We sell handling equipment from a catalogue to small warehouses and workshops, and they want pallets moved between stands without a forklift driver.
We need a low-profile mobile robot that drives under a loaded Euro pallet, lifts it, turns it and carries it away.

1. Volume: 200 a year.
2. Payload: 600 kg, with its centre up to 80 mm off the lift's middle and 1.0 m above the floor.
3. Pallets measure 1,200 x 800 mm. Their outer runners rest on ledges 300 mm above the floor and 740 mm apart; the stands' legs are 860 mm apart. Lift by the fork openings, as the runners are often damaged. The openings are 100 mm high and lie 72.5 to 300 mm either side of the middle.
4. The robot enters lengthways, up to 20 mm off line. It raises the runners at least 30 mm clear of the ledges within 3 s.
5. It stays inside the pallet's outline and, empty, turns on the spot in a 1.4 m circle.
6. It turns the pallet to any heading, a quarter turn in 4 s.
7. Speed: at least 1.8 m/s empty and 0.8 m/s loaded, with 5 % ramps. On a level floor with friction 0.4 it brakes from full speed within 0.9 m empty and 0.6 m loaded.
8. Floors are dry indoor concrete with gradual dips and rises of 10 mm along the robot's length. Keep 18 mm clear under the body.
9. One charge lasts eight hours, moving 60 % of the time, half of that loaded. It recharges by itself at our 48 V docks, whose plug is centred 142 mm above the floor.
10. It stops for people in its path, has an emergency stop at each end and meets ISO 3691-4. The lift must not crush fingers or hands (ISO 13854).
11. One person with hand tools can raise the lift and change the battery without power.
12. Mass: 200 kg at most, for customers' tail lifts.

The designer's answer:

The pallet sets the heights. With its runners at 300 mm, the boards over the fork openings are at 400. I put the lifting surface at 372 when lowered, which leaves 28 mm to drive under, and give it 70 mm of stroke. The last 42 mm lift the runners off their ledges.

A flat deck would push on the runners, which the brief rules out. So two beams, 128 wide and 412 apart between centres, stand on the deck and enter the openings. They lie from 142 to 270 mm off the middle, 30 mm short of the outer runners. Their rubber tops are 105 mm above the deck's mat, so the middle runner hangs 5 mm clear. The deck is 690 wide and rises between the ledges with 25 mm each side.

**Grip that grows with the load**

Two driven wheels on the middle axis let the robot spin in place. Loaded, I count on 782 kg in all. Starting at 0.5 m/s² takes 391 N, a 5 % ramp 383 N and rolling at 0.02 another 153 N: 927 N, or 44 N m per 190 mm wheel. At a friction of 0.4 the tyres must then carry 2.3 kN. Plain spring-loaded drive wheels would need that force all the time, but the empty robot weighs only 1.8 kN, so they would hoist it off its castors. Rigid wheels would hang over a dip.

Instead, a rocker on each side joins the drive wheel to the castor behind it, on a pivot 185 mm behind the wheel and 200 ahead of the castor. The front castors are bolted to the chassis, so braking can't pitch it forward. A centred load puts 385/570 of its weight on the pivots and 200/385 of that on the tyres, 35 %. With the spring and the drives' own weight I estimate 43 %, or 3.3 kN, so 927 N needs a friction of 0.28. The spring is compressed 28.5 mm at 16 N/mm. Its 460 N still press the tyre down with 460 x 114/185 = 283 N if the rear castor leaves the floor. A rocker swings 2.5 degrees to rubber, enough for a rise of about 12 mm under a drive wheel.

Each wheel has a 750 W servo of 2.39 N m on a 15:1 hub reducer, which gives 32 N m continuously and 96 at peak. Climbing steadily takes 26 N m. Loaded, the robot starts uphill at only 0.25 m/s², which takes 35 while it accelerates; the rest of the 44 is reserve. At 3,000 rpm the wheel does 200 rpm, or 2.0 m/s, but the drives' safely limited speed caps the robot at 1.8 m/s empty and 0.8 loaded, to leave it time to react before it brakes. The reducer's bearings take 4 kN against about 1.7 kN per tyre with a centred load. The hub is ductile iron, cast and turned. The polyurethane tyre is moulded into its grooves and holes, so it doesn't rely on the bond alone.

**Seventy millimetres from a thin body**

Payload, beams, deck and frame make 6.4 kN. There are 153 mm between the lift's base and the lowered frame. A scissor with 320 mm arms, its pins 19 mm inside both plates, would start at about 21 degrees there and need 6.4/tan 21° = 17 kN of push. I use four bell cranks with 80 mm arms on two cross shafts, joined by tie rods. One rod on a 78 mm lever drives them with 6.4 x 80/78 = 6.6 kN.

The rod comes from a 35 mm crank on a 200:1 gearbox. Its 350 N m give 350/0.035 x 0.87 = 8.7 kN of lift. The crank turns 154 degrees at 90 degrees a second, so a stroke takes 1.7 s. It parks near dead centre at both ends, which relieves the brake. Two 25 mm columns guide the frame. With about 1 kN sideways on one column, 77 mm out of its bush, the stress is 77 N m/1,534 mm³ = 50 MPa.

Shafts and crank are alloy steel, levers and rods are laser-cut S355 with reamed eyes, and all pins are hardened and run in dry lined bushes. Base and frame are machined aluminium plate. Bearing blocks and guides are located on the base by dowels and spigots, so the lift, without its drive, is built and tried on the bench.

**Turning the pallet**

The deck rides on a sealed slewing ring with 114 teeth, driven by a 19-tooth pinion, a 25:1 gearbox and a 400 W servo: 1.27 x 25 x 6 x 0.75 = 143 N m. An evenly loaded pallet has 600/12 x (1.2² + 0.8²) = 104 kg m², so a quarter turn takes about 2.2 s before friction. The deck is 12.7 mm aluminium, pocketed 9.5 deep to save mass. No cable crosses to it, so it can turn endlessly.

**Power, people and cables**

Rolling takes about 150 W loaded at 0.8 m/s and 80 W empty at 1.8 m/s, at 80 % efficiency. The electronics, with the drives' logic and brakes, take about 90 W on average, against 127 W with everything on. At the stated duty that averages 160 W, plus some 15 W for starts: 1.4 kWh in eight hours, from a battery of 48 V x 36 Ah = 1.7 kWh. The charging port faces aft on the centre line, 142 mm up.

A safety scanner in the nose looks through the gap under the deck. Contact edges and stop buttons cover both ends. The wheel motors' cables run along the outside of the webs, partly in ducts, with free loops at the rockers. The lift frame's leads have a free loop of their own.

**Building 200 a year, and getting back in**

Apart from the tyres' mould, I avoid casting dies and injection moulds at this volume. The chassis is mostly laser-cut plate whose tenons locate it for welding. The big shaped covers are vacuum-formed ABS with 3 degrees of draft, flat ones are cut from sheet, and the other small ABS and PETG parts are printed. The chassis is welded, reamed and coated first. End panels, rockers and drives follow, then the lift as one unit, electronics, covers and deck. The hood then slides in from the tail, and its plug and flap go on last.

Without power, the flat front lid comes off under the lowered deck. With the lift brake released, 86 turns of a 6 mm key raise the deck. The brake is set again, and two loose props from the robot's kit go under the deck's front corners. They are 25 mm square steel tubes, slotted to straddle the castor rails above the front castors, and end 190 mm above the rails. If the lift lets go, the empty deck sinks 8 mm onto them, and the tie rods keep its rear end level. Then the hood comes off and the battery lifts out over the tail with 12 mm to spare.

**Against the brief**

- Payload: 8.7 kN of lift against 6.4. I sized stability for a centre 100 mm off and 1.1 m high. To be tested at full load.
- Pallet and stands: met for a straight entry, with 42 mm of lift in 1.7 s. The deck has 25 mm beside each ledge, so only 5 mm are left when the robot is 20 mm off line. How straight it enters is to be tested.
- Outline and spin: met with the pallet lengthways, at 1,140 x 740 mm and a 1,261 mm circle over the beam tips. With the pallet turned across, the 1,100 mm body stands out 150 mm at each end. May it, or must pallets travel lengthways?
- Quarter turn: 2.2 s calculated, to be tested.
- Speed: not shown yet, as braking caps it at 1.8 m/s empty and 0.8 loaded, exactly your minimum. How far the safe limit must lie above the running speed is to be worked out, and braking proven from that limit.
- Braking: from the capped speeds, ramps of 2.6 and 1.0 m/s² give 0.62 and 0.32 m, before reaction time, for which the limits leave 0.15 and 0.35 s. From 2.0 and 1.0 m/s the stops would take 0.77 and 0.5 m and leave only 0.065 and 0.1 s. I estimate skidding at 2.8 empty and 1.1 at the worst load, so both margins are thin. To be tested.
- Ramps: the torque is there. Downhill, 5 % takes 0.49 m/s² of the loaded braking and leaves 0.51, which from 0.8 m/s would need 0.63 m. So the loaded robot slows to 0.5 m/s before a descent and stops there in 0.25 m, before reaction time. If you need 0.8 m/s downhill too, that is missed, and the scanner's field would have to grow for the longer stop. Empty, the robot would skid downhill on its 2.6 m/s² ramp, which the slope raises to 3.1. So it brakes at 2.1 there, which from 1.8 m/s takes 0.77 m, before reaction time, and the scanner's field must be set longer to suit. Starting uphill at 0.5 m/s² with the load far aft would come close to lifting the nose, so every loaded start uphill is set to 0.25 m/s² (0.74 with the slope, not 0.99). To be tested.
- Floor: a 10 mm rise under a drive wheel is within the rocker's swing; twisted floors are to be tested. Clearance is met on a level floor, 21 mm under the lowest screw heads; only an earthing strap drags on purpose. Over the crest of a 10 mm rise as long as the robot, I estimate only 17 mm under those heads. So the 18 mm is missed there until the screws under the rockers' buffers and the wheel arches get flatter heads.
- Eight hours: calculated with about a fifth to spare on a new battery, to be tested. Ageing eats into that fifth, so the capacity at which the battery must be replaced has to be set. 48 V dock: the port is at the plug's height; its fit to your plug and docking unaided are to be tested.
- People: a stop button at each end is met. Stopping for people is to be tested, and ISO 3691-4 to be assessed. Nothing scans aft, so reverse is a docking creep of 0.15 m/s. Crushing: missed. At least 25 mm is left for fingers round the lift's opening and under the lowered deck, but a hand fits under the raised deck and can reach the linkage, as there is no bellows. A removable one from the covers to the lift frame must shut off the linkage. Two more scanners, at the tail's corners and far enough out to see along the hood's sides, must join the nose's in halting the lift, the deck and spins while anyone is within reach, as the deck closes to 30 mm, the runners close completely onto the ledges, and a hand needs 100. Still to be worked out are fields that ignore the stands' legs but not a person's, and room for bellows and scanners, clear of the turn servo and of the hood's and the battery's way out.
- Service without power: the steps are there, but the key has only 47 mm between the lift servo and the castor rail, and a 20 mm eye in the rail. To be tested. The two props hold the deck up while hands are under it, but only empty and lying lengthways. How to prop a deck that has stopped at another heading is still to be worked out.
- Mass: I estimate 182 kg from the pieces. That is over the 158 kg I budgeted and leaves 18 kg below 200 for the bellows and the tail scanners, which it doesn't include; to be weighed with them fitted.
- Volume: the processes suit 200 a year.

The bellows, the tail scanners, the flatter screw heads, the two loose props and a prop for a turned deck aren't in the model that follows. Its notes also still give 2.0 and 1.0 m/s and a start at 0.5 m/s², and must take over the lower settings. I can't release the robot until they are in and proven, and until the speed caps, gentler uphill start and slower descent have passed their tests.

design.py (build123d, millimetres) builds the pieces and their assembly, and ends with product, the parts list, where each made piece names the folder of its shop programs. Its other words: bodies: what moves as one, the first standing still; joins: how the copies of a body hold; joints: a tree, each at 0 in the pose drawn; flexible: thin and springy; stops: copies that meet at the end of a range; loops: pins that close a linkage; couples: gears, screws, belts and cables; rolls: how it runs on the floor; springs: their two ends; cables: drawn only; order: each copy with the way it comes from, and how far; show: about six seconds of the product at work; along: threaded on before the wire is fixed; carries: the load of its use; yearly: how many are made in a year; spec: the ratings, loads, sizes and flows of such a product; drives: what moves each axis; tools: tool points with their payload; unit: two parts of one bought reducer or screw. Part 1 of 5:

FILE: design.py
"""Low-profile lifting AMR, 600 kg, with a turning deck and two pallet beams. x forward, y left, z up."""
import functools
from collections import namedtuple
from math import acos, asin, atan2, cos, degrees, dist, hypot, pi, radians, sin, sqrt, tan

from build123d import *


SIDES = (1, -1)  # left, right
ENDS = (0, 180)  # nose, tail
UP, DOWN, FORE, AFT, LEFT, RIGHT = (0, 0, 1), (0, 0, -1), (1, 0, 0), (-1, 0, 0), (0, 1, 0), (0, -1, 0)
ON, UNDER = (Align.CENTER, Align.CENTER, Align.MIN), (Align.CENTER, Align.CENTER, Align.MAX)

# Stock, fits and fasteners
THIN, SHEET, PLATE, MEDIUM, THICK, HEAVY = 1.9, 3.04, 6.35, 9.53, 12.7, 19.05
WALL, DRAFT, FREE_SIDE = 3, 3, 0.1  # formed ABS, and the room left over its outside, which lies on no tool
RUN, PRESS, SLIP, SEAM, LEAD = 0.05, 0.04, 0.1, 0.5, 0.5  # running play, interference, end float, cover gap, lead-in
CLEAR = {3: 3.4, 4: 4.5, 5: 5.5, 6: 6.6, 8: 9, 10: 11}
PITCH = {3: 0.5, 4: 0.7, 5: 0.8, 6: 1, 8: 1.25, 10: 1.5}
CAP_HEAD = {3: 5.5, 4: 7, 5: 8.5, 6: 10, 8: 13, 10: 16}  # ISO 4762
CAP_KEY = {3: 2.5, 4: 3, 5: 4, 6: 5, 8: 6, 10: 8}
BUTTON_HEAD = {3: 5.7, 4: 7.6, 5: 9.5, 8: 14}  # ISO 7380
LOW_KEY = {3: 2, 4: 2.5, 5: 3, 8: 5}
SUNK_HEAD = 2.24  # ISO 10642, times the thread
DOWEL_D, DOWEL_L, DOWEL_DEEP = 6, 16, 9  # ISO 2338, and its blind hole

# Plan: two flats, two end arcs and four corners
TIP_X, SIDE_Y, END_R, CORNER_R = 540, 360, 660, 95
END_X, CORNER_Y = TIP_X - END_R, SIDE_Y - CORNER_R
CORNER_A = degrees(asin(CORNER_Y / (END_R - CORNER_R)))
CORNER_X = END_X + (END_R - CORNER_R) * cos(radians(CORNER_A))
FAR = 2 * END_R  # longer than any cut

# White belt, with its brow, end recess and window boss
BELT_Z0, BROW_Z, BELT_Z1, TOP_INSET, FLANGE_INSET, BELT_EDGE_R = 62, 158, 174, 15, 35, 7
BELT_X0, TRIM, PLINTH = 80, 12, 260  # the formed skin runs past its trim lines
LIP_Z, LIP_INSET, RECESS_Z, FACET_X, FACET_A = 131, 12, 148, 530, 12
OPEN_Y, OPEN_Z, TAB_Y0, TAB_Y1, TAB_Z, TRIM_R = 262, 130, 75, 112, 110, 3.5
JAMB_Y, JAMB_Z, TOE_Z = 267, 95, 88  # each side of the opening ends in a toe over the light strip
NOSE_X, NOSE_Y, NOSE_Z0, NOSE_Z1, NOSE_DEPTH = 540, 58, 116, 168, 45
NOSE_SIDE_A, NOSE_CHIN_A, NOSE_TOP_A = 21, 65, 6
WINDOW_W, WINDOW_H, WINDOW_Z, PANE_W, PANE_H, PANE_T = 82, 38, 142, 90, 42, 2
STRIP_X, STRIP_Z1, STRIP_TIP_R, DIFFUSER_T, LED_H, LED_T, LED_Y = 250, 81, 8, 5, 10, 2, 280

# Skirt, contact edges and end panels
SKIRT_INSET, SKIRT_Z1, SKIRT_END_Z = 4, 70, 58
EDGE_X, EDGE_Z0, EDGE_Z1, EDGE_T, EDGE_R, EDGE_RIB, EDGE_GROOVE = 280, 31, 58, 14, 6, 9, 1.2
EDGE_SCREW_Z, EDGE_SCREW_X, EDGE_SCREW_YS, EDGE_THREAD = 44, 375, (-235, -110, 110, 235), 9
EDGE_LEAD_Y, EDGE_NIPPLE = 45, (8, 7)
PANEL_Y, PANEL_Z1, SILL_Z, PANEL_LEAN, PANEL_NOTCH_W = 272, 137, 53, 7, 100
STOP_Y, STOP_Z, WELL_D, WELL_DEPTH, WELL_FLARE, WELL_R = 215, 101, 40, 8, 30, 5
DISPLAY_Y, DISPLAY_Z, DISPLAY, DISPLAY_WELL = -174, 96, (104, 54, 4), (106, 56)
DISPLAY_BACK, DISPLAY_CUT = (76, 36, 13), (80, 42)
Button = namedtuple("Button", "d head high deep")
STOP = Button(22, 33, 20, 28)
SIDE_BUTTON, BIG_BUTTON, SMALL_BUTTON = Button(22, 25, 2, 28), Button(19, 22, 2, 26), Button(12, 14, 1.5, 20)
LAMP, SOCKET = Button(10, 13, 3, 20), Button(16, 22, 3, 22)
POWER_AT, RESET_AT, MODE_AT = (-220, 83), (-180, 83), ((-220, 107), (-180, 107))  # y, z on the nose
LAMP_AT, SOCKET_AT = (-32, 81), (90, 81)  # on the tail, seen as a nose
PANEL_PLAY, NUT_T, NUT_RIM = 0.3, 3, 4
STOP_FOOT, STOP_RIM, STOP_ACCESS_D, STAY_Y, STAY_FOOT, STAY_TIP = 80, 19, 16, -253, 18, 8  # steel behind the panels

# Top covers: low in front for the scanner, a hood behind, a collar round the lift, a hump over each wheel
COVER_INSET, HOOD_X0, HOOD_X1, HOOD_Z, HOOD_R, COVER_EDGE_R = 16, -412, -8, 222, 15, 8
COVER_Z = BELT_Z1 + 0.4
COLLAR_X, COLLAR_Y, COLLAR_R = 238, 240, 60
LID_X, LID_REST, LID_REST_Y = 260, (34, 60), 110  # ahead of the collar the cover is a flat lid, which clears the scanner under the lowered deck
FLAP_X, FLAP_L, FLAP_Y, FLAP_SILL, FLAP_R, FLAP_NOTCH_D = -200, 130, 274, 184, 8, 22  # in the hood's left side, over the isolator's knob
MAGNET, MAGNET_Y, MAGNET_Z, MAGNET_PITCH, MAGNET_BOSS = (10, 3), 323, 195, 110, 16
HATCH_X0, HATCH_X1, HATCH_Y, HATCH_R = -295, 219, 224, 32  # 25 clear of all that sinks through it, ISO 13854's gap for a finger
CATCH_X, CATCH_T, CATCH_W, CATCH_PAD, CATCH_BAR = -94, 8, 22, 40, 8  # the hood slides forward onto a tongue on each web
TONGUE_Z, TONGUE_H, TONGUE_L, TONGUE_STEM = 180, 8, 14, 18
HUMP_R, HUMP_Y0, HUMP_Y1, HUMP_EDGE_R = 119, 262, 312, 10
SIDE_BUTTON_X, SIDE_BUTTON_Z = -95, 196
ANTENNA_X, ANTENNA_Y, ANTENNA, ANTENNA_HOLE = -390, 275, (16, 60, 3), 8
ARCH_R0, ARCH_R1, ARCH_Y0, ARCH_Y1, ARCH_BEVEL = 106, 122, 344.5, 364, 5
ARCH_SCREW_X, ARCH_SCREW_Y, ARCH_PILOT, ARCH_PILOT_L = 97, 350, 2.8, 12
ARCH_RELIEF = 5  # the opening is higher than round: 4.5 stay over the tyre with the rocker on its steel stop

# Drive wheels
TYRE_D, TYRE_W, TYRE_Y1, TYRE_EDGE_R = 190, 44, 366, 3
AXLE_Z = TYRE_D / 2
RIM_D, RIM_BORE = 174, 160
HUB_Y, HUB_T, HUB_BORE, HUB_PCD, HUB_BOLTS = 350, 7, 30, 50, 6
RIM_Z1 = TYRE_Y1 - HUB_Y
RIM_Z0 = RIM_Z1 - TYRE_W
RIM_GROOVE, RIM_LAND, RIM_PEG_D, RIM_PEG_L, RIM_PEGS = (6, 2.5), 6, 8, 3, 12  # grooves and holes that lock the tyre
RIM_GROOVE_ZS = (RIM_Z0 + RIM_LAND, RIM_Z1 - RIM_LAND - RIM_GROOVE[0])
CAP_D, CAP_T, CAP_H, CAP_PCD, CAP_SCREWS, CAP_BOSS = 157, 3, 10, 120, 3, 14
REFLECTOR, REFLECTOR_R, REFLECTOR_A = (38, 22, 1.5), 58, 172

# Rockers and castors
# The front castors are fast to the chassis, so a stop can't pitch it. A sprung rocker joins each drive wheel to the castor behind it.
# The tyres bear 66 % of the empty robot and 43 % of the loaded one. The load's centre may lie 100 off the deck's axis and 1100 over the floor.
# At a friction of 0.4 they brake the empty robot at 2.8 m/s2, a centred 600 kg at 1.4 and the worst at 1.1; they skid before a rear castor lifts.
# The nose stays down up to 2.0 m/s2 of acceleration with a centred load and 1.0 with the worst; the drives' rated torque gives 0.86.
PIVOT_X, ROCKER_Y, ROCKER_SWING, ROCKER_BUMP = -185, 300, 2.5, 1  # degrees to a rubber buffer, and on from there to the steel stop beside it
ROCKER_EYE_R, ROCKER_OVER, ROCKER_NECK, ROCKER_HEAD, ROCKER_X0 = 66, 27, (-335, 17), 36, -410
TUBE_D, TUBE_SPIGOT, TUBE_L = 34, 30, 72.5
PIVOT_PIN_L, PIVOT_PIN_TAIL, KEEPER, KEEPER_BITE, KEEPER_PITCH = 101, 10, (44, 20), 4, 28
KEEPER_SLOT = SHEET + 4 * SLIP
BUFFER_D, BUFFER_H, BUFFER_THREAD, BUFFER_XS, BUFFER_Y = 30, 30, 8, (-97, -314), 303
SPRING_X, SPRING_Y, SPRING_D, SPRING_WIRE, SPRING_COILS, SPRING_FREE = -299, 270, 30, 4, 9, 105  # 16 N/mm, 460 N as fitted
PEG_D, PEG_L = 19.05, 24
CASTOR_H, CASTOR_PLATE, CASTOR_PLATE_T, CASTOR_PITCH = 105, 80, 10, 60
CASTOR_D, CASTOR_TREAD, CASTOR_W, CASTOR_TRAIL, CASTOR_AXLE = 75, 25, 72, 22, 15
RACE_D, RACE_H, KING_D = 70, 16, 30
CASTOR_X, CASTOR_Y, CASTOR_SEAT = 385, 240, 88
FRONT_CASTOR, REAR_CASTOR = (CASTOR_X, CASTOR_Y), (-CASTOR_X, CASTOR_Y)
ARM_X, ARM_TENON = 376, 40  # the tenon of a castor's arm or shelf

# Lift
STROKE, BELL_ARM, LEVER_ARM, THROW, LINK_L, ROD_L = 70, 80, 78, 35, 125, 182
SWING = degrees(asin(STROKE / 2 / BELL_ARM))
LUG_XS, SHAFT_Z = (160, -160), 92
SHAFT_XS = [x - BELL_ARM * cos(radians(SWING)) for x in LUG_XS]
TIE_L = LUG_XS[0] - LUG_XS[1]
BELL_Y, LEVER_Y, BLOCK_Y = 176, 92, 197
HEX_AF, HEX_PLAY, BELL_HUB_R, EYE_R, ROD_W = 28.575, 0.075, 27, 19, 20
SPACER_D, SPACER_WALL = 38.1, 2.4
JOURNAL_D, BEARING_D, BEARING_W, BALL_D, BALL_W, BALL_FACE_D = 20, 35, 12, 29, 16, 24  # ISO 12240-1, GE 20
BEARING_FIT = 0.02  # m6 on the shaft, N7 in the block; the two bearings of a shaft locate it between their shoulders
SHAFT_SEAT_D, BLOCK_SEAT_D = JOURNAL_D + BEARING_FIT, BEARING_D - BEARING_FIT
BLOCK_R, BLOCK_H, BLOCK_W, BLOCK_SEAT, BLOCK_EYE, BLOCK_PITCH, BLOCK_THREAD = 24, 39, 22, 17, 30, 30, 16
PIN_D, PIN_SEAT, PIN_COLLAR_D, PIN_COLLAR, PIN_END = 20, 18.5, 25, 2, 2.5
CLIP_D, CLIP_T, CLIP_SLOT, CLIP_B, CLIP_LUG, CLIP_GAP, CLIP_HOLE = 19, 1.2, 1.3, 2.6, 4, 3.6, 2  # DIN 471, 20 x 1.2
WASHER_D, WASHER_T = 28, 1  # DIN 988
BUSH_WALL, BUSH_RIM, ROD_BUSH_L, LONG_BUSH_L, GUIDE_BUSH_L = 1.5, 10, 11.5, 21.5, 25  # ISO 3547
ROD_OFF = PIN_COLLAR + SLIP + BUSH_WALL  # from a crank's face to its rod
CLIP_OFF = ROD_OFF + THICK + SEAM + WASHER_T
PIN_L = CLIP_OFF + CLIP_SLOT + PIN_END
Lug = namedtuple("Lug", "r high foot foot_h fillet pitch dowels wide")
LUG = Lug(17, 24, 66, 12, 6, 53, 30, 19)
CRANK_X, CRANK_Z, CRANK_T, CRANK_HUB_R, CRANK_BORE = 283, 96, 20, 40, 25
CRANK_PCD, CRANK_BOLTS, CRANK_SUNK, CRANK_DOWEL_A = 56, 6, 10.5, 30  # on the gearbox's output flange
CRANK_DOWEL_SEAT_D = DOWEL_D - 0.02  # P7: the m6 dowel is fast in the crank, and locates in the flange's H7 hole
Key = namedtuple("Key", "wide high long sunk hub")  # DIN 6885 B
PINION_KEY, KEY_BEVEL = Key(6, 6, 14, 3.5, 2.8), 0.3
BASE_T, BASE_Y, BASE_LOBE_Y, BASE_WAIST_Y, BASE_WAIST_X, BASE_R = 15, 228, 138, 96, -68, 6
BASE_BACK, BASE_NECK, BASE_TOE = 39, 18, 65  # behind and ahead of a cross shaft
BASE_PITCH, BASE_SCREW_Y, BASE_DOWEL_OFF, BASE_SUNK, BASE_THREAD, BASE_WINDOW = 89, 220, 24, 8.5, 9, (54, 96)
GUIDE_X, GUIDE_Y, GUIDE_D, GUIDE_ROOM, GUIDE_LAND = 144, 104, 42, 36, 60
GUIDE_FLANGE_D, GUIDE_FLANGE_T, GUIDE_PCD, GUIDE_SPIGOT = 68, 12, 55, 4
REST_T = 6  # rubber at both ends of the stroke: the crank can squeeze it by 0.9 at most, at dead centre
COLUMN_D, COLUMN_HEAD_D, COLUMN_HEAD, COLUMN_SPIGOT_D, COLUMN_SPIGOT, COLUMN_THREAD = 25, 34, 5, 16, 5, 20
FRAME_Z = SHAFT_Z - STROKE / 2 + LINK_L + LUG.high
FRAME_T, FRAME_Y, FRAME_ARM_Y, FRAME_ARM_W, FRAME_TAIL, FRAME_R = 16, 148, 198, 66, 100, 12
FRAME_TOP = FRAME_Z + FRAME_T
SWITCH_D, SWITCH_L, SWITCH_GAP, LOCK_NUT = 12, 55, 2, (18, 6)  # M12 x 1
LIMIT_OFF, LIMIT_SLOT, LIMIT_RIM, HOME_AT, HOME_PROUD = 7, 8, 16, (-170, -85), 1.5

# Deck turn
MODULE, RING_TEETH, PINION_TEETH, FACE_W, BACKLASH, PRESSURE_A = 3, 114, 19, 18, 0.2, 20
PINION_A = 51 * 360 / RING_TEETH
PINION_R = MODULE * (RING_TEETH + PINION_TEETH) / 2
PINION_X, PINION_Y = PINION_R * cos(radians(PINION_A)), PINION_R * sin(radians(PINION_A))
RING_BORE, RING_SPIGOT, RING_RACE, RING_BOSS, RING_BALL = 236, 244, 286, 330, 8
RING_H, RING_STEP, RING_SUNK, INNER_PCD, INNER_BOLTS, OUTER_PCD = 25, 5, 2, 260, 8, 310
OUTER_BOLT_AS = [end + a for end in ENDS for a in (-54, -18, 18, 54)]  # none lies under a beam
GUARD_GAP, GUARD_H, GUARD_SPAN, GUARD_SCREW_AS, GUARD_SCREW_R, GUARD_EAR = 2.5, 26, (130, 196), (140, 190), 186, (14, 6)

# Servos (standard 80 and 60 mm flanges) and gear units
Servo = namedtuple("Servo", "flange pilot pcd bolt shaft shaft_l motor_l brake_l encoder_l stator rotor")
BIG, SMALL = Servo(80, 70, 90, 6, 19, 35, 95, 40, 25, 68, 40), Servo(60, 50, 70, 5, 14, 30, 80, 35, 20, 50, 30)
SHIELD_T, PILOT_H, MOTOR_PLUG, ENCODER_PLUG, HUB_WALL, COLLAR_T = 9, 3, (22, 26, 26), (14, 20, 16), 6, 4
WINDER_D, WINDER_AF, WINDER_DEEP, RELEASE_BOSS, RELEASE_LEVER = 14, 6, 10, (14, 8), (55, 10, 4)  # the lift servo's hand drive
Planetary = namedtuple("Planetary", "d long room neck")
REDUCER, LIFT_GEAR = Planetary(90, 82, 76, 62), Planetary(120, 160, 84, 74)
ADAPTER_L, REDUCER_FLANGE_D, REDUCER_FLANGE_T, REDUCER_PCD, REDUCER_BOLTS, OUTPUT_D = 24, 126, 14, 108, 6, 72
LIFT_PILOT, LIFT_PILOT_H, LIFT_PCD = 80, 8, 100
MOTOR_Y = ROCKER_Y - REDUCER_FLANGE_T - ADAPTER_L
WORM_OFF, WORM_BOX_W, WORM_BOX_H, WORM_D, WORM_WHEEL, WORM_NECK = 45, 84, 72, 19, (70, 20), 25
WORM_PILOT, WORM_PITCH, WORM_SUNK = 50, 60, 7
WORM_MOTOR_Y = -WORM_BOX_W / 2 - SMALL.shaft_l

# Welded chassis
BASE_TOP = SHAFT_Z - BLOCK_H
BASE_Z = BASE_TOP - BASE_T
FLOOR_Z = BASE_Z - MEDIUM  # top of the floor plate
WHEEL_GAP, REDUCER_GAP, TRAY_GAP, CASTOR_GAP_D, VIEW_D, VIEW_PANE_D = (168, 317), (84, 281), (130, 130), 146, 70, 86
WEB_Y, WEB_Z1, WEB_TAIL, WEB_NOSE = 232, 170, (-323, 160), (219, 104)
MOTOR_WINDOW, WEB_WINDOW, WEB_WINDOW_X, WEB_WINDOW_Z = (96, 112), (60, 78), -100, 103
FRONT_WALL_X, BOX_W, BOX_H, BOX_T, BOX_R, VENT_D = 187, 38.1, 50.8, 3, 6, 6  # the front bulkhead is a box section
RAIL_Y, RAIL_HEEL, RAIL_TOE_X, RAIL_KNEE, RAIL_TOP, RAIL_X1, RAIL_EYE_D = 300, (180, 86), 325, (358, 74), (262, 124), 420, 20  # a rail on each of its ends carries a front castor
RAIL_KNEE_R, RUNOUT_R, RUNOUT_TIP = 40, 35, 4  # the castor twists its rail: the knee is wide, and the shelf runs out along the rail
BUFFER_RIB_X, PIVOT_CAP_H = -119, 21  # web, lug, rib, rear bulkhead and cap close a box under each rocker
REAR_WALL_X, REAR_WALL_Y, REAR_STOP_Y, REAR_WINDOW, REAR_WINDOW_YS = -272, 326, 290, (80, 36), (-130, 20, 130)
STRAP_LUG_Y0, STRAP_LUG_Y1 = 195, 245
STRAP_Z = CASTOR_H + PLATE
KEEL_Y, KEEL_R, KEEL_HEEL, KEEL_GUSSET_X, KEEL_GUSSET = -80, 62, 16, 212, (130, 72)
PIVOT_LUG_Y, PIVOT_LUG_R = ROCKER_Y + THICK + BUSH_WALL + 3 * SLIP, 22
TAIL_RIB_Y, TAIL_RIB_X0, TAIL_RIB_KNEE, TAIL_RIB_TIP = 157, -482, (-415, 52), 14  # two ribs beside the battery take the docking push
PORT_CHANNEL = (21, 48)
POST_D, POST_INSET, POST_XS, POST_Y, POST_A, POST_THREAD = 9.525, 26, (140, 270), 65, 35, 14
# Each upright plate stands with tenons in slots of the plate under it; their places along its foot:
TENON_L, TENON_H, TENON_PLAY = 12, 2.5, 0.2
WEB_TENONS, WEB_TAIL_TENON, WALL_TENONS, KEEL_TENONS, LUG_TENONS = (-250, -60, 160), -300, (-300, -100, 100, 300), (245, 320), (-60, 40)
RAIL_TENONS, RIB_TENONS, TAIL_RIB_TENONS, STOP_TENONS = (240, 305), (20, 56), (-465, -305), (-32, 32)

# Deck and pallet beams
DECK_Z, DECK_TIP_X, DECK_Y, DECK_R, MAT_T, MAT_INSET = 252, 505, 345, 100, 2, 1
DECK_TOP = DECK_Z + THICK
DECK_EYE_D, DECK_PANE_D, DECK_PANE_T = 140, 160, 3
POCKET_DEPTH, POCKET_R = 9.5, 15
DECK_POCKETS = ((326, 85, 292, 150), (265, 250, 190, 160), (0, 255, 260, 150))  # x, y, length, width
BEAM_L, BEAM_BASE_L, BEAM_W, BEAM_Y, BEAM_TOP, BEAM_H, BEAM_TIP, BEAM_T = 1140, 886, 128, 206, 370, 102, 19, 2.28
GRIP, LOAD_Z = (1130, 114), BEAM_TOP + MAT_T  # rubber on each beam keeps the pallet from sliding
BEAM_IN, FOOT_W = BEAM_W - 2 * BEAM_T - SEAM, BEAM_W - 2 * BEAM_T - 2 * SLIP  # the beam's legs are drawn onto the feet for welding
FOOT_XS, FOOT_L, RIB_OFF, RIB_HOLE, RIB_CORNER = (-380, -150, 150, 380), 36, 10, 60, 4

# Electrics
# A signal plug stands upright. A power plug is angled: its length along the lead, its width and its height.
PLUG, PLUG_PITCH, PLUG_NECK = (13, 14, 16), 20, 8
POLE_PLUG, FEED_PLUG, FEED_PITCH, AXIS_PLUG = (44, 20, 26), (34, 16, 22), 7.62, (44, 28, 30)  # one pole 120 A; two poles 41 A; motor and brake
# A unit: place, case, ear holes, signal sockets (columns, rows, y), power plugs (size, x, y, turn), tilt, and whether its sockets lie on its side
Unit = namedtuple("Unit", "at turn size ears grid power tilt sideways", defaults=[(), 0, False])
SHELF_X, SHELF_L, SHELF_Z, SHELF_FLANGE, SHELF_EAR, SHELF_SCREW_XS, SHELF_SCREW_Z = -231, 192, 132, 24, 14, (-308, -155), 146  # over the left rocker
DRIVES = [Unit((116, s * (WEB_Y + PLATE), 80), 90 + s * 90, (110, 82, 42), (-30, 30), (4, 2, -23),
               ((FEED_PLUG, 0, 12, 90), (AXIS_PLUG, -26, 12, 90), (AXIS_PLUG, 26, 12, 90)), tilt=90) for s in SIDES]  # the webs cool them
COMPUTER = Unit((270, -215, FLOOR_Z), 90, (134, 80, 50), (-28, 28), (5, 3, 0))
SAFETY = Unit((426, 103, FLOOR_Z), 0, (110, 64, 36), (0,), (4, 3, 0))
ISOLATOR = Unit((-258, 295, SHELF_Z), 0, (110, 42, 40), (-13, 13), (2, 1, 0), ((POLE_PLUG, -36, 0, 180), (POLE_PLUG, 36, 0, 0)), sideways=True)
HOOD_SOCKET = Unit((-172, 284, SHELF_Z), 90, (40, 18, 22), (0,), (0, 0, 0))
HOOD_PLUG, HOOD_PLUG_NOSE = (40, 16, 30), (25, 8, 6)  # D-subminiature, shell A
CONTACTOR = Unit((374, 0, FLOOR_Z), 90, (110, 42, 44), (-15, 15), (1, 2, 0),
                 tuple((size, s * x, y, 90 - s * 90) for size, x, y in ((POLE_PLUG, 22, 8), (FEED_PLUG, 30, -12)) for s in SIDES))
CONVERTER = Unit((424, -95, FLOOR_Z), 0, (90, 42, 32), (0,), (3, 2, 0))
SOUNDER = Unit((-160, 105, BASE_TOP), 0, (40, 40, 24), (0,), (1, 1, 0))
EAR_L, EAR_T, FIN_W, FIN_PITCH = 12, 3, 3, 7
KNOB_X, KNOB_D, KNOB_GRIP, FUSE_X, FUSE_LID = 36, 34, (8, 22), -18, (68, 22, 4)
PORT_X, PORT, PORT_SHUTTER, PORT_TAIL, PORT_PITCH = 533, (90, 42, 42), (72, 28), (30, 22, 14), (68, 18)  # behind the tail's window, square to the line of travel
BATTERY_X, BATTERY, BATTERY_GRIP, TRAY_H, TRAY_L, TRAY_PIN_X = -374, (184, 310, 136), (36, 110, 20), 30, 160, 76
BATTERY_PLUGS = {"plus": (POLE_PLUG, 1, -46, 120, FORE), "minus": (POLE_PLUG, -1, -46, 120, FORE), "charge": (FEED_PLUG, 1, -46, 99, AFT),  # size, side, x, z, way
                 "pilot": (PLUG, 1, 38, 120, FORE), "data": (PLUG, 1, 38, 100, FORE), "enable": (PLUG, -1, 38, 120, FORE)}
BATTERY_Z = FLOOR_Z + THIN
STRAP_X, STRAP_W, STRAP_SCREW_Y = -308, 30, 210
FOAM, FOAM_FITTED, FOAM_Y = (STRAP_W, 60, 5), 3.5, 118  # squeezed 30 %
IO_AT, IO_BOARD, IO_HOLES, BOARD_T, BOARD_HOLE, STANDOFF_H, STANDOFF_STUD = (-154, 0), (120, 76), (110, 66), 1.6, 3.2, 10, 6
IO_ROW_Y, IO_PITCH = 31, 13
IO_ROWS = {1: ("rear left lights", "lift up", "lift down", "left button", "program", "front left lights", "upper lamps", "home"),
           -1: ("rear right lights", "charge lamp", "supply", "right button", "bus", "front right lights", "lower lamps", "sounder")}
IO_SOCKETS = {name: ((k - (len(row) - 1) / 2) * IO_PITCH, s * IO_ROW_Y) for s, row in IO_ROWS.items() for k, name in enumerate(row)}
LAMP_SOCKET_R, LAMP_SOCKET_A = 24, 225
TOWER_X, TOWER_W, TOWER_H, TOWER_FOOT, TOWER_SCREW = 40, 72, 66, 26, (58, 22)
CAMERA, CAMERA_EAR, LENS, LAMP_RING, LAMP_PITCH, LAMP_BOSS = (40, 40, 28), 26, (18, 18), (64, 21), 31, (6, 4)
SCANNER_X, SCANNER_Z, SCANNER_BODY, SCANNER_PITCH = 475, 128, 60, 30
SCANNER_D, SCANNER_NECK, SCANNER_TOP = 76, 62, 226
VIEWER, VIEWER_X, VIEWER_SCREW, VIEWER_SCREW_Z = (84, 38, 17), 517, 11, 150  # depth camera
NOSE_FOOT_X, NOSE_RISER_X, NOSE_BRACKET_W, BRACKET_Z1, FOOT_SCREW = 402, 436, 80, 160, 10
HOOK_BASE, HOOK_ROOM, HOOK_T, HOOK_L = 24, 20, 1.5, 8  # cable clips
DUCT, DUCT_T, WEB_DUCT_X, WEB_DUCT_Z, WEB_DUCT_L, BASE_DUCT_Y, BASE_DUCT_L = (40, 20), 1.2, -15, 162, 90, 135, 120
LOOP_X, LOOP_Y, LOOP_Z, LOOP_W, LOOP_FOOT, LOOP_PITCH = -65, -56, 182, 26, 24, 14  # holds the fixed end of the lift frame's leads
NOSE_CLIP, TAIL_CLIP, BULKHEAD_CLIP_Y, BASE_CLIP = (356, 135), (-485, 100), -150, (20, -60)  # x, y
WEB_CLIP_XS, WEB_CLIP_Z = ((140,), (140, -232)), 157.5  # left, right
HOOD_CLIPS = ((-295, 255, 0), (-340, 130, 90), (-340, -130, 90), (-200, -285, 0))  # x, y, turn
LINING_T, LINING_LIP = 1, 3  # edge grommets
EARTH_AT, EARTH, EARTH_TAIL = (-90, -170), (60, 20, 2), 20  # the earthing strap's tail drags on the floor


def polar(r, angle, about=(0, 0)):
    return about[0] + r * cos(radians(angle)), about[1] + r * sin(radians(angle))


def circle_of(pcd, count, start=0):
    return [polar(pcd / 2, start + 360 * k / count) for k in range(count)]


def corners_of(length, width, about=(0, 0)):
    return [(about[0] + i * length / 2, about[1] + j * width / 2) for i in SIDES for j in SIDES]


def facing(at, way, x_way=FORE):
    """A place whose z points along way."""
    return Plane(origin=at, x_dir=x_way, z_dir=way).location


def lengthwise(side, y, thick, x=0, z=0, angle=0):
    """A plate drawn in x and z that stands from y to y + thick on that side."""
    return facing((x, y + thick if side > 0 else -y, z), RIGHT) * Rot(0, 0, angle)


def outboard(side, x):
    """A plate that stands on the floor across x, drawn outward from the web on that side."""
    return facing((x - side * PLATE / 2, side * (WEB_Y + PLATE), FLOOR_Z), (side, 0, 0), (0, side, 0))


def on_end(y, z, inset, lean=0):
    """A place on the end arc, looking outward."""
    angle = degrees(asin(y / (END_R - inset)))
    return Pos(END_X, 0, z) * Rot(0, 0, angle) * facing((END_R - inset, 0, 0), FORE, LEFT) * Rot(-lean, 0, 0)


def belt_inset(z):
    return (z - BELT_Z0) * tan(radians(DRAFT))


def panel_inset(z):
    return SKIRT_INSET + THIN + FREE_SIDE + max(z - SILL_Z, 0) * tan(radians(PANEL_LEAN))


def on_panel(y, z):
    return on_end(y, z, panel_inset(z), PANEL_LEAN)


def stop_height(x):
    """The top of a steel stop whose far edge lies at x, under a rocker."""
    return FLOOR_Z + BUFFER_H - abs(x - PIVOT_X) * tan(radians(ROCKER_BUMP))


def unit_place(unit):
    return Pos(unit.at) * Rot(0, 0, unit.turn) * Rot(unit.tilt, 0, 0)


def ear_holes(unit):
    return [(s * (unit.size[0] + EAR_L) / 2, y) for s in SIDES for y in unit.ears]


def unit_seats(*units):
    return [unit_place(u) * Pos(p) for u in units for p in ear_holes(u)]


def unit_holes(*units):
    return [tuple(seat.position) for seat in unit_seats(*units)]


# The lift linkage, lowered. The lever pin's chord runs through the crank's centre.
LEVER_A = (degrees(atan2(CRANK_Z - SHAFT_Z, CRANK_X - SHAFT_XS[0])) - SWING
           + degrees(acos(LEVER_ARM * cos(radians(SWING)) / dist((CRANK_X, CRANK_Z), (SHAFT_XS[0], SHAFT_Z)))))
LEVER_PIN = polar(LEVER_ARM, LEVER_A, (SHAFT_XS[0], SHAFT_Z))
REACH = dist(LEVER_PIN, (CRANK_X, CRANK_Z))
CRANK_A = degrees(atan2(LEVER_PIN[1] - CRANK_Z, LEVER_PIN[0] - CRANK_X) + acos((REACH**2 + THROW**2 - ROD_L**2) / (2 * REACH * THROW)))
CRANK_PIN = polar(THROW, CRANK_A, (CRANK_X, CRANK_Z))
ROD_A = degrees(atan2(CRANK_PIN[1] - LEVER_PIN[1], CRANK_PIN[0] - LEVER_PIN[0]))
LEVER_FACE, LOW_PIN_Z = LEVER_Y + HEAVY, SHAFT_Z - STROKE / 2
TIE_PINS = [polar(BELL_ARM, 90 - SWING, (x, SHAFT_Z)) for x in SHAFT_XS]

# Places that two or more pieces share
POSTS = [(e * x, e * s * y) for e in SIDES for s in SIDES for x, y in (
    *((x, SIDE_Y - POST_INSET) for x in POST_XS), polar(CORNER_R - POST_INSET, POST_A, (CORNER_X, CORNER_Y)), (on_end(POST_Y, 0, POST_INSET).position.X, POST_Y))]
HIDDEN_POSTS = [p for p in POSTS if -p[0] in POST_XS]
COVER_POSTS = [p for p in POSTS if p not in HIDDEN_POSTS]
GUIDES = [(s * GUIDE_X, s * GUIDE_Y) for s in SIDES]
GUIDE_SCREWS = [(x + u, y + v) for x, y in GUIDES for u, v in circle_of(GUIDE_PCD, 4, 45)]
BLOCKS = [(x, s * (BLOCK_Y + BLOCK_W / 2)) for x in SHAFT_XS for s in SIDES]
BLOCK_SCREWS = [(x + k * BLOCK_PITCH / 2, y) for x, y in BLOCKS for k in SIDES]
PAD_XS = [x + (BASE_TOE - BASE_BACK) / 2 for x in SHAFT_XS]
BASE_SCREWS = [(x + k * BASE_PITCH / 2, s * BASE_SCREW_Y) for x in PAD_XS for s in SIDES for k in SIDES]
BASE_DOWELS = [(PAD_XS[0] + BASE_DOWEL_OFF, s * BASE_SCREW_Y) for s in SIDES]
FLANGE_THREADS, CRANK_DOWEL = circle_of(CRANK_PCD, CRANK_BOLTS, 180), polar(CRANK_PCD / 2, CRANK_DOWEL_A)
CRANK_SCREWS = FLANGE_THREADS[1:]  # the crank's pin stands over the first
BUFFERS = [(x, s * BUFFER_Y) for s in SIDES for x in BUFFER_XS]
SPRINGS, SPRING_L = [(SPRING_X, s * SPRING_Y) for s in SIDES], CASTOR_H - FLOOR_Z
LUG_SCREWS = [(x + k * LUG.pitch / 2, s * (BELL_Y + LUG.wide / 2)) for x in LUG_XS for s in SIDES for k in SIDES]
LUG_DOWELS = [(x + k * LUG.dowels / 2, s * (BELL_Y + LUG.wide / 2)) for x in LUG_XS for s in SIDES for k in SIDES]
WORM_SCREWS = corners_of(WORM_PITCH, WORM_PITCH, (PINION_X, PINION_Y))
RING_SCREWS = circle_of(INNER_PCD, INNER_BOLTS, 180 / INNER_BOLTS)
DECK_SCREWS = [polar(OUTER_PCD / 2, a) for a in OUTER_BOLT_AS]
GUARD_SCREWS = [polar(GUARD_SCREW_R, a) for a in GUARD_SCREW_AS]
FEET = [(x, s * BEAM_Y) for s in SIDES for x in FOOT_XS]
ARCH_SCREWS = [(k * ARCH_SCREW_X, s * ARCH_SCREW_Y) for s in SIDES for k in SIDES]
TOWER_SCREWS = corners_of(2 * TOWER_SCREW[0], 2 * TOWER_SCREW[1])
NOSE_SCREWS = [(NOSE_FOOT_X + FOOT_SCREW, s * (NOSE_BRACKET_W / 2 - FOOT_SCREW)) for s in SIDES]
IO_PLACE = Pos(*IO_AT, BASE_TOP + STANDOFF_H) * Rot(0, 0, 90)
IO_SCREWS = corners_of(*IO_HOLES[::-1], IO_AT)
LOOP_HOLES = [(LOOP_FOOT - FOOT_SCREW, s * LOOP_PITCH / 2) for s in SIDES]
FITTING_SCREWS = TOWER_SCREWS + [(LOOP_X + x, LOOP_Y + y) for x, y in LOOP_HOLES]
NOSE_BRACKETS = [Pos(NOSE_CLIP[0], s * NOSE_CLIP[1], FLOOR_Z) * Rot(0, 0, 180) for s in SIDES]  # carry the harness over the front castors and the crank
CABLE_BRACKETS = [Pos(LOOP_X, LOOP_Y, BASE_TOP), *NOSE_BRACKETS]
BRACKET_SCREWS = NOSE_SCREWS + [tuple((place * Pos(at)).position) for place in NOSE_BRACKETS for at in LOOP_HOLES]
TRAY_PINS = [(s * TRAY_PIN_X, 0) for s in SIDES]  # the tray is pinned to the floor here for welding
EDGE_END_SEATS = [on_end(y, EDGE_SCREW_Z, SKIRT_INSET) for y in EDGE_SCREW_YS]
EDGE_SIDE_SEATS = [facing((EDGE_SCREW_X, s * (SIDE_Y - SKIRT_INSET), EDGE_SCREW_Z), (0, s, 0)) for s in SIDES]
EDGE_LEAD = on_end(EDGE_LEAD_Y, EDGE_SCREW_Z, SKIRT_INSET)
STOP_SEAT = on_end(STOP_Y, STOP_Z, panel_inset(STOP_Z) + WELL_DEPTH)
STOP_BACK = STOP_SEAT * Pos(0, 0, -WALL - SHEET)
DISPLAY_SEAT = on_end(DISPLAY_Y, DISPLAY_Z, panel_inset(DISPLAY_Z) + WELL_DEPTH, PANEL_LEAN)
PORT_BACK = PORT_X - PORT[2]
PORT_SEAT = facing((PORT_BACK, 0, WINDOW_Z), FORE, LEFT)
PORT_SCREWS = [PORT_SEAT * Pos(at) for at in corners_of(*PORT_PITCH)]
MAGNET_SEATS = [facing((FLAP_X + s * MAGNET_PITCH / 2, MAGNET_Y, MAGNET_Z), LEFT) for s in SIDES]
HOOD_Z0 = BELT_Z1 - COVER_EDGE_R
HOOD_SIDE_Y = SIDE_Y - COVER_INSET - SEAM - (SIDE_BUTTON_Z - HOOD_Z0) * tan(radians(DRAFT))
SIDE_SEATS = [facing((SIDE_BUTTON_X, s * HOOD_SIDE_Y, SIDE_BUTTON_Z), (0, s, tan(radians(DRAFT)))) for s in SIDES]
WEBS, KEEL = [lengthwise(s, WEB_Y, PLATE) for s in SIDES], lengthwise(1, KEEL_Y, THICK)
REAR_WALL = facing((REAR_WALL_X - PLATE, 0, 0), FORE, LEFT)
PIVOT_LUGS = [lengthwise(s, PIVOT_LUG_Y, PLATE, PIVOT_X, AXLE_Z) for s in SIDES]
RAILS, TAIL_RIBS = ([lengthwise(s, y, thick) for s in SIDES] for y, thick in ((RAIL_Y, MEDIUM), (TAIL_RIB_Y, SHEET)))
BUFFER_RIBS = [outboard(s, BUFFER_RIB_X) for s in SIDES]
STAY, STAY_TENONS = on_end(STAY_Y, 0, 0) * Rot(0, 90, 0), [panel_inset(FLOOR_Z) + WALL + SEAM + STAY_FOOT / 2]
AT_ENDS = [Rot(0, 0, end) for end in ENDS]
UPRIGHTS = [(WEBS, PLATE, WEB_TENONS), ([REAR_WALL], PLATE, WALL_TENONS), ([KEEL], THICK, KEEL_TENONS), (PIVOT_LUGS, PLATE, LUG_TENONS), (RAILS, MEDIUM, RAIL_TENONS),
            (BUFFER_RIBS, PLATE, RIB_TENONS), (TAIL_RIBS, SHEET, TAIL_RIB_TENONS),
            ([end * STOP_BACK for end in AT_ENDS], SHEET, STOP_TENONS), ([end * STAY for end in AT_ENDS], SHEET, STAY_TENONS)]


# ---------------------------------------------------------------- shared features

def plan(inset, tip=TIP_X, side=SIDE_Y, corner=CORNER_R):
    """The robot's outline from above, drawn in by inset."""
    with BuildSketch() as s:
        with Locations(Location((END_X, 0), 90)):
            Circle(tip - END_X - inset)
        with Locations(Location((-END_X, 0), 90)):
            Circle(tip - END_X - inset, mode=Mode.INTERSECT)
        Rectangle(FAR, 2 * (side - inset), mode=Mode.INTERSECT)
        fillet(s.vertices(), corner - inset)
    return s.sketch


def outline(points, radius=0):
    """A closed outline through the points, with rounded corners."""
    turning = sum(a[0] * b[1] - b[0] * a[1] for a, b in zip(points, [*points[1:], points[0]]))
    with BuildSketch() as s:
        Polygon(*(points if turning > 0 else points[::-1]), align=None)
        if radius:
            fillet(s.vertices(), radius)
    return s.sketch


def both_sides(half):
    return [*half, *((-u, v) for u, v in reversed(half))]


def turned(profile):
    """A solid of revolution about z from (radius, z) points."""
    with BuildPart() as p:
        revolve(Plane.XZ * outline(profile), Axis.Z)
    return p.part


def bore(d, long):
    """A through bore from z = 0 with a lead-in at both mouths, as a cutter."""
    return turned([(0, 0), (d / 2 + LEAD, 0), (d / 2, LEAD), (d / 2, long - LEAD), (d / 2 + LEAD, long), (0, long)])


def holes(points, d, z0, z1):
    """Round holes along z, as a cutter."""
    with BuildPart() as p:
        with Locations([(q[0], q[1], z0) for q in points]):
            Cylinder(d / 2, z1 - z0, align=ON)
    return p.part


def blind_thread(d, deep):
    """A tapped blind hole down from z = 0, with its longer core hole, as a cutter."""
    core, end = round(d - PITCH[d] + 0.01, 1) / 2, deep + 3 * PITCH[d]
    return turned([(0, 0), (d / 2, 0), (d / 2, -deep), (core, -deep), (core, -end), (0, -end - 0.6 * core)])


def dowel_hole(d=DOWEL_D):
    """A reamed blind hole down from z = 0 for half of a dowel, as a cutter."""
    r = d / 2
    return turned([(0, 0), (r + LEAD, 0), (r, -LEAD), (r, -DOWEL_DEEP), (0, -DOWEL_DEEP - 0.6 * r)])


def tenons(places, foot):
    """The tenons under a plate whose lower edge lies at the height foot."""
    with BuildSketch() as s:
        with Locations([(u, foot) for u in places]):
            Rectangle(TENON_L, 2 * TENON_H)
    return s.sketch


def arm(r0, r1, long):
    """A lever's outline: a hub and an eye, joined by their tangents."""
    lean = degrees(acos((r0 - r1) / long))
    with BuildSketch() as s:
        Circle(r0)
        with Locations(Location((long, 0), 180)):
            Circle(r1)
        add(outline([polar(r0, -lean), polar(r1, -lean, (long, 0)), polar(r1, lean, (long, 0)), polar(r0, lean)]))
    return s.sketch


def folded(middle, thick, wide):
    """Sheet bent along a middle line in x and z, with an inside radius of one thickness."""
    with BuildPart() as p:
        with BuildSketch(Plane.XZ):
            with BuildLine():
                FilletPolyline(*middle, radius=1.5 * thick)
            trace(line_width=thick)
        extrude(amount=wide / 2, both=True)
    return p.part


def band(inset, thick, z0, z1, x0):
    """A strip that follows the outline round the nose, from x0 on."""
    with BuildPart() as p:
        with BuildSketch(Plane.XY.offset(z0)):
            add(plan(inset))
            add(plan(inset + thick), mode=Mode.SUBTRACT)
        extrude(amount=z1 - z0)
        split(bisect_by=Plane.YZ.offset(x0))
    return p.part


def arch_room():
    with BuildPart() as p:
        with Locations((0, 0, AXLE_Z)):
            Cylinder(ARCH_R1 + SEAM, FAR, rotation=(90, 0, 90))
    return p.part


def gear(teeth):
    """Involute spur teeth, the first one on the x axis."""
    pitch_r = MODULE * teeth / 2
    base, tip, root = pitch_r * cos(radians(PRESSURE_A)), pitch_r + MODULE, pitch_r - 1.25 * MODULE
    involute = lambda r: tan(acos(base / r)) - acos(base / r)
    half = lambda r: degrees((pi * MODULE / 2 - BACKLASH) / (2 * pitch_r) + involute(pitch_r) - involute(max(r, base)))
    start = max(base, root)
    radii = [start + (tip - start) * share for share in (0, 0.1, 0.3, 0.6, 1)]
    with BuildSketch() as s:
        with BuildLine(mode=Mode.PRIVATE) as tooth:
            for side in SIDES:
                Spline(*[polar(r, side * half(r)) for r in radii])
                if base > root:
                    Line(polar(root, side * half(base)), polar(base, side * half(base)))
            CenterArc((0, 0), tip, -half(tip), 2 * half(tip))
            CenterArc((0, 0), root, half(root), 360 / teeth - 2 * half(root))
        make_face([e.rotate(Axis.Z, 360 * k / teeth) for k in range(teeth) for e in tooth.edges()])
    return s.sketch


def keyway(d, key, long):
    """A hub's keyway on the +x side, as a cutter."""
    with BuildPart() as p:
        Box(d / 2 + key.hub, key.wide, long, align=(Align.MIN, Align.CENTER, Align.MIN))
    return p.part


# ---------------------------------------------------------------- skin

@functools.cache
def belt_form(under):
    """The solid whose face is the belt's outside (0) or its forming tool (WALL)."""
    (z0, x0), low = (-PLINTH, -2 * TRIM) if under else (BELT_Z0, BELT_X0), -PLINTH - TRIM
    with BuildSketch() as corner:
        add(outline(both_sides([(CORNER_R - belt_inset(low), low), (CORNER_R - belt_inset(BROW_Z), BROW_Z), (CORNER_R - TOP_INSET, BELT_Z1)]), BELT_EDGE_R))
        if under:
            offset(amount=-under)
        with Locations((0, z0)):
            Rectangle(FAR, FAR, align=Align.MIN, mode=Mode.INTERSECT)
    with BuildSketch() as end:
        with Locations((END_R - CORNER_R, 0)):
            add(corner.sketch)
        with Locations((0, z0)):
            Rectangle(END_R - CORNER_R, BELT_Z1 - under - z0, align=Align.MIN)
    end_axis = Axis((END_X, 0, 0), UP)
    with BuildPart() as recess:
        with BuildSketch(Plane((END_X, 0, 0), (1, -1, 0), (-1, -1, 0))):
            lip, top = END_R - LIP_INSET, 2 * RECESS_Z - LIP_Z
            add(outline([(lip + LIP_Z * tan(radians(PANEL_LEAN)), 0), (FAR, 0), (FAR, top), (lip + 2 * (LIP_INSET - belt_inset(RECESS_Z)), top), (lip, LIP_Z)]))
            if under:
                offset(amount=under, kind=Kind.INTERSECTION)
        revolve(axis=end_axis, revolution_arc=90)
        ridge = FACET_X - under / cos(radians(FACET_A))
        back = ridge - SIDE_Y * tan(radians(FACET_A))
        extrude(outline([(ridge, 0), (back, -SIDE_Y), (END_R, -SIDE_Y), (END_R, SIDE_Y), (back, SIDE_Y)]), BELT_Z1, mode=Mode.INTERSECT)
    with BuildPart() as nose:
        root_x, root_y = NOSE_X - NOSE_DEPTH, NOSE_Y + NOSE_DEPTH / tan(radians(NOSE_SIDE_A))
        with BuildSketch():
            add(outline([(NOSE_X, -NOSE_Y), (NOSE_X, NOSE_Y), (root_x, root_y), (root_x, -root_y)]))
            if under:
                offset(amount=-under)
        extrude(amount=BELT_Z1)
        with BuildSketch(Plane.XZ):
            add(outline([(NOSE_X, NOSE_Z0), (NOSE_X, NOSE_Z1), (root_x, NOSE_Z1 + NOSE_DEPTH * tan(radians(NOSE_TOP_A))), (root_x, NOSE_Z0 - NOSE_DEPTH * tan(radians(NOSE_CHIN_A)))]))
            if under:
                offset(amount=-under)
        extrude(amount=SIDE_Y, both=True, mode=Mode.INTERSECT)
        fillet([e for e in nose.edges() if e.center().X > root_x + TRIM], BELT_EDGE_R - under)
    with BuildPart() as p:
        extrude(Plane((x0, CORNER_Y, 0), LEFT, FORE) * corner.sketch, CORNER_X - x0, dir=FORE)
        revolve(Plane((CORNER_X, CORNER_Y, 0), LEFT, FORE) * corner.sketch, Axis((CORNER_X, CORNER_Y, 0), DOWN), 90 - CORNER_A)
        revolve(Plane((END_X, 0, 0), FORE, RIGHT) * end.sketch, end_axis, CORNER_A)
        extrude(Plane.XY.offset(z0) * outline([(END_X, 0), (CORNER_X, CORNER_Y), (END_X, CORNER_Y)]), BELT_Z1 - under - z0)
        mirror(about=Plane.XZ)
        split(bisect_by=Plane.YZ.offset(x0))
        add(recess.part, mode=Mode.SUBTRACT)
        add(nose.part)
    return p.part

def belt_opening():
    """What is trimmed from the belt's end for the panel and the light strips, in y and z."""
    return outline(both_sides([(END_R, 0), (END_R, STRIP_Z1), (OPEN_Y, STRIP_Z1), (OPEN_Y, TOE_Z), (JAMB_Y, JAMB_Z), (JAMB_Y, OPEN_Z), (TAB_Y1, OPEN_Z), (TAB_Y0, TAB_Z)]), TRIM_R)


def belt_window():
    return outline([(y, WINDOW_Z + z) for y, z in both_sides([(WINDOW_W / 2, -WINDOW_H / 2), (WINDOW_W / 2, WINDOW_H / 2)])], TRIM_R)


def belt_hatch():
    with BuildSketch() as s:
        add(plan(FLANGE_INSET))
        with Locations(Location((SCANNER_X, 0), 180)):
            Circle(SCANNER_D / 2 + 2)
    return s.sketch


def make_belt_shell():
    outside, inside = belt_form(0), belt_form(WALL)
    with BuildPart() as p:
        add(outside)
        add(inside, mode=Mode.SUBTRACT)
        extrude(Plane.XY.offset(BELT_Z1) * belt_hatch(), 2 * WALL, both=True, mode=Mode.SUBTRACT)
        extrude(Plane.YZ.offset(CORNER_X) * belt_opening(), FAR, mode=Mode.SUBTRACT)
        extrude(Plane.XZ * outline([(STRIP_X, 0), (END_R, 0), (END_R, STRIP_Z1), (STRIP_X, STRIP_Z1)], TRIM_R), END_R, both=True, mode=Mode.SUBTRACT)
        extrude(Plane.YZ.offset(NOSE_X) * belt_window(), WALL + SEAM, both=True, mode=Mode.SUBTRACT)
        add(arch_room(), mode=Mode.SUBTRACT)
        add(holes([q for q in POSTS if q[0] > 0], CLEAR[5], BELT_Z1 - 2 * WALL, BELT_Z1), mode=Mode.SUBTRACT)
    return p.part


@functools.cache
def cover_form(under):
    """The solid whose face is the outside of both top covers (0) or their forming tools (WALL)."""
    with BuildPart() as hood:
        with BuildSketch(Plane.XY.offset(HOOD_Z0)) as foot:
            add(plan(COVER_INSET + SEAM + under))
            with Locations(((HOOD_X0 + HOOD_X1) / 2, 0)):
                Rectangle(HOOD_X1 - HOOD_X0 - 2 * under, FAR, mode=Mode.INTERSECT)
            fillet([v for k in (0, -1) for v in foot.vertices().group_by(Axis.X)[k]], HOOD_R - under)
        extrude(amount=HOOD_Z - under - HOOD_Z0, taper=DRAFT)
        fillet(hood.edges().group_by(Axis.Z)[-1], COVER_EDGE_R - under)
    with BuildPart() as collar:
        with BuildSketch(Plane.XY.offset(HOOD_Z0)):
            RectangleRounded(2 * (COLLAR_X - under), 2 * (COLLAR_Y - under), COLLAR_R - under)
        extrude(amount=HOOD_Z - under - HOOD_Z0, taper=DRAFT)
        fillet(collar.edges().group_by(Axis.Z)[-1], COVER_EDGE_R - under)
    with BuildPart() as humps:
        with BuildSketch(Plane.XY.offset(AXLE_Z)) as section:
            slope = (HUMP_Y1 - HUMP_Y0) / HUMP_R
            apex, r = HUMP_Y0 + under * hypot(1, slope), HUMP_R - under
            add(outline([(0, apex), (r, apex + r * slope), (r, TYRE_Y1), (0, TYRE_Y1)]))
            fillet(section.vertices().group_by(Axis.X)[-1].sort_by(Axis.Y)[0], HUMP_EDGE_R - under)
        revolve(axis=Axis((0, 0, AXLE_Z), LEFT))
        split(bisect_by=Plane.XY.offset(HOOD_Z0))
        mirror(about=Plane.XZ)
    with BuildPart() as p:
        with Locations((0, 0, COVER_Z + WALL - under)):
            Box(FAR, 2 * (TYRE_Y1 + TRIM), 2 * TRIM, align=UNDER)
        add([hood.part, collar.part, humps.part])
    return p.part


def cover_hatch():
    return outline([(HATCH_X0, -HATCH_Y), (HATCH_X1, -HATCH_Y), (HATCH_X1, HATCH_Y), (HATCH_X0, HATCH_Y)], HATCH_R)


@functools.cache
def covers():
    outside, inside = cover_form(0), cover_form(WALL)
    with BuildPart() as p:
        extrude(Plane.XY.offset(BELT_Z1 - WALL) * plan(COVER_INSET), HOOD_Z)
        add(outside, mode=Mode.INTERSECT)
        add(inside, mode=Mode.SUBTRACT)
        extrude(Plane.XY.offset(HOOD_Z) * cover_hatch(), 2 * WALL, both=True, mode=Mode.SUBTRACT)
        add(holes(COVER_POSTS, CLEAR[5], BELT_Z1, HOOD_Z), mode=Mode.SUBTRACT)
    return p.part


def make_front_cover():
    whole = covers()
    with BuildPart() as p:
        add(whole)
        split(bisect_by=Plane.YZ.offset(SEAM))
        split(bisect_by=Plane.YZ.offset(LID_X - SEAM), keep=Keep.BOTTOM)
    return p.part


def lid_outline():
    with BuildSketch() as s:
        add(plan(COVER_INSET))
        split(bisect_by=Plane.YZ.offset(LID_X))
    return s.sketch


def make_front_lid():
    with BuildPart() as p:
        extrude(lid_outline(), WALL)
        add(holes([(SCANNER_X, 0)], SCANNER_D + 2, 0, WALL), mode=Mode.SUBTRACT)
        add(holes(COVER_POSTS, CLEAR[5], 0, WALL), mode=Mode.SUBTRACT)
    return p.part


def make_lid_rest():
    """Cemented under the front cover's edge; the lid lies on its other half."""
    with BuildPart() as p:
        with BuildSketch():
            RectangleRounded(*LID_REST, TRIM_R)
        extrude(amount=WALL)
    return p.part


def flap_outline(inset=0):
    half, far = FLAP_L / 2 - inset, SIDE_Y - COVER_INSET + FLAP_R - 1
    return outline([(FLAP_X + x, y) for x, y in both_sides([(half, FLAP_Y + inset), (half, far)])], FLAP_R - inset)


def make_rear_hood():
    whole = covers()
    with BuildPart() as p:
        add(whole)
        split(bisect_by=Plane.YZ.offset(-SEAM), keep=Keep.BOTTOM)
        add(holes([(ANTENNA_X, s * ANTENNA_Y) for s in SIDES], ANTENNA_HOLE, BELT_Z1, HOOD_Z), mode=Mode.SUBTRACT)
        with Locations(SIDE_SEATS):
            Cylinder(SIDE_BUTTON.d / 2 + SEAM / 2, 4 * WALL, mode=Mode.SUBTRACT)
        extrude(Plane.XY.offset(FLAP_SILL) * flap_outline(), HOOD_Z, mode=Mode.SUBTRACT)
    return p.part


def make_isolator_flap():
    """Fills the hood's opening; a finger in its notch pulls it sideways off the power shelf's ears."""
    with BuildPart() as p:
        with BuildSketch(Plane.YZ.offset(FLAP_X)) as section:
            side = [(HOOD_SIDE_Y + (SIDE_BUTTON_Z - z) * tan(radians(DRAFT)), z) for z in (FLAP_SILL + 2 * SLIP, HOOD_Z)]
            add(outline([(FLAP_Y, side[0][1]), *side, (FLAP_Y, HOOD_Z)]))
            fillet(section.vertices().group_by(Axis.Y)[-1].sort_by(Axis.X)[-1], COVER_EDGE_R)
        extrude(amount=FLAP_L / 2, both=True)
        extrude(flap_outline(SEAM), HOOD_Z, mode=Mode.INTERSECT)
        with BuildPart(mode=Mode.SUBTRACT):
            inside = [(HOOD_SIDE_Y - WALL + (SIDE_BUTTON_Z - z) * tan(radians(DRAFT)), z) for z in (HOOD_Z0, HOOD_Z - WALL)]
            extrude(Plane.YZ.offset(FLAP_X) * outline(both_sides(inside), COVER_EDGE_R - WALL), FLAP_L, both=True)
            with Locations([(seat.position.X, MAGNET_Y, MAGNET_Z - MAGNET_BOSS / 2) for seat in MAGNET_SEATS]):
                Box(MAGNET_BOSS, FLAP_L, FLAP_L, align=(Align.CENTER, Align.MIN, Align.MIN), mode=Mode.SUBTRACT)
        with Locations(MAGNET_SEATS):
            Cylinder(MAGNET[0] / 2 + 2 * SLIP, MAGNET[1], align=ON, mode=Mode.SUBTRACT)
        add(holes([(FLAP_X, FLAP_Y + WALL)], FLAP_NOTCH_D, FLAP_SILL, HOOD_Z), mode=Mode.SUBTRACT)
    return p.part


def make_magnet():
    with BuildPart() as p:
        Cylinder(MAGNET[0] / 2, MAGNET[1], align=ON)
    return p.part


def make_hood_catch():
    """Hangs from the hood, with an eye for the web's tongue; its y runs outboard."""
    eye, half = TONGUE_Z - 3 * SLIP - HOOD_Z + WALL, CATCH_W / 2
    with BuildPart() as p:
        with BuildSketch(Plane.YZ):
            add(outline([(-half, 0), (-half, eye - CATCH_BAR), (half, eye - CATCH_BAR), (half, eye / 2), (CATCH_PAD - half, -WALL), (CATCH_PAD - half, 0)]))
            with Locations((0, eye)):
                Rectangle(PLATE + 4 * SEAM, TONGUE_H + 4 * SEAM, align=(Align.CENTER, Align.MIN), mode=Mode.SUBTRACT)
        extrude(amount=CATCH_T / 2, both=True)
        with BuildSketch():
            with Locations((0, CATCH_PAD / 2 - half)):
                RectangleRounded(CATCH_PAD, CATCH_PAD, TRIM_R)
        extrude(amount=-WALL)
    return p.part


@functools.cache
def panel_form(under, display):
    """The solid whose face is an end panel's outside (0) or its forming tool (WALL)."""
    low, high, grow = FLOOR_Z - 2 * TRIM, PANEL_Z1 + 2 * TRIM, under * tan(radians(45 - WELL_FLARE / 2))
    with BuildPart() as p:
        with BuildSketch(Plane((END_X, 0, 0), (1, -1, 0), (-1, -1, 0))):
            add(outline([(SIDE_Y, low), *((END_R - panel_inset(z) - under, z) for z in (low, SILL_Z, high)), (SIDE_Y, high)]))
        revolve(axis=Axis((END_X, 0, 0), UP), revolution_arc=90)
        with BuildSketch(Plane(STOP_SEAT).offset(-under)):
            Circle(WELL_D / 2 + grow)
        extrude(amount=2 * WELL_DEPTH, taper=-WELL_FLARE, mode=Mode.SUBTRACT)
        if display:
            with BuildSketch(Plane(DISPLAY_SEAT).offset(-under)):
                RectangleRounded(DISPLAY_WELL[0] + 2 * grow, DISPLAY_WELL[1] + 2 * grow, TRIM_R + grow)
            extrude(amount=2 * WELL_DEPTH, taper=-WELL_FLARE, mode=Mode.SUBTRACT)
        fillet([rim for face in p.faces() for well in face.inner_wires() for rim in well.edges()], WELL_R - under)
    return p.part


def panel_outline():
    return outline(both_sides([(PANEL_Y, FLOOR_Z + 2), (PANEL_Y, PANEL_Z1)]))


def panel_notch():
    return outline(both_sides([(PANEL_NOTCH_W / 2, NOSE_Z0), (PANEL_NOTCH_W / 2, PANEL_Z1 + TRIM)]), TRIM_R)


def display_opening():
    """Cut along x, so that the display's back, which stands aslant, has room at its sides."""
    half = [(DISPLAY_CUT[0] / 2, s * DISPLAY_CUT[1] / 2) for s in (-1, 1)]
    return outline([(DISPLAY_Y + y, DISPLAY_Z + z) for y, z in both_sides(half)], WELL_R)


EDGE_HOLES = [(EDGE_LEAD, EDGE_NIPPLE[0] + 2), *((seat, CLEAR[4]) for seat in EDGE_END_SEATS)]
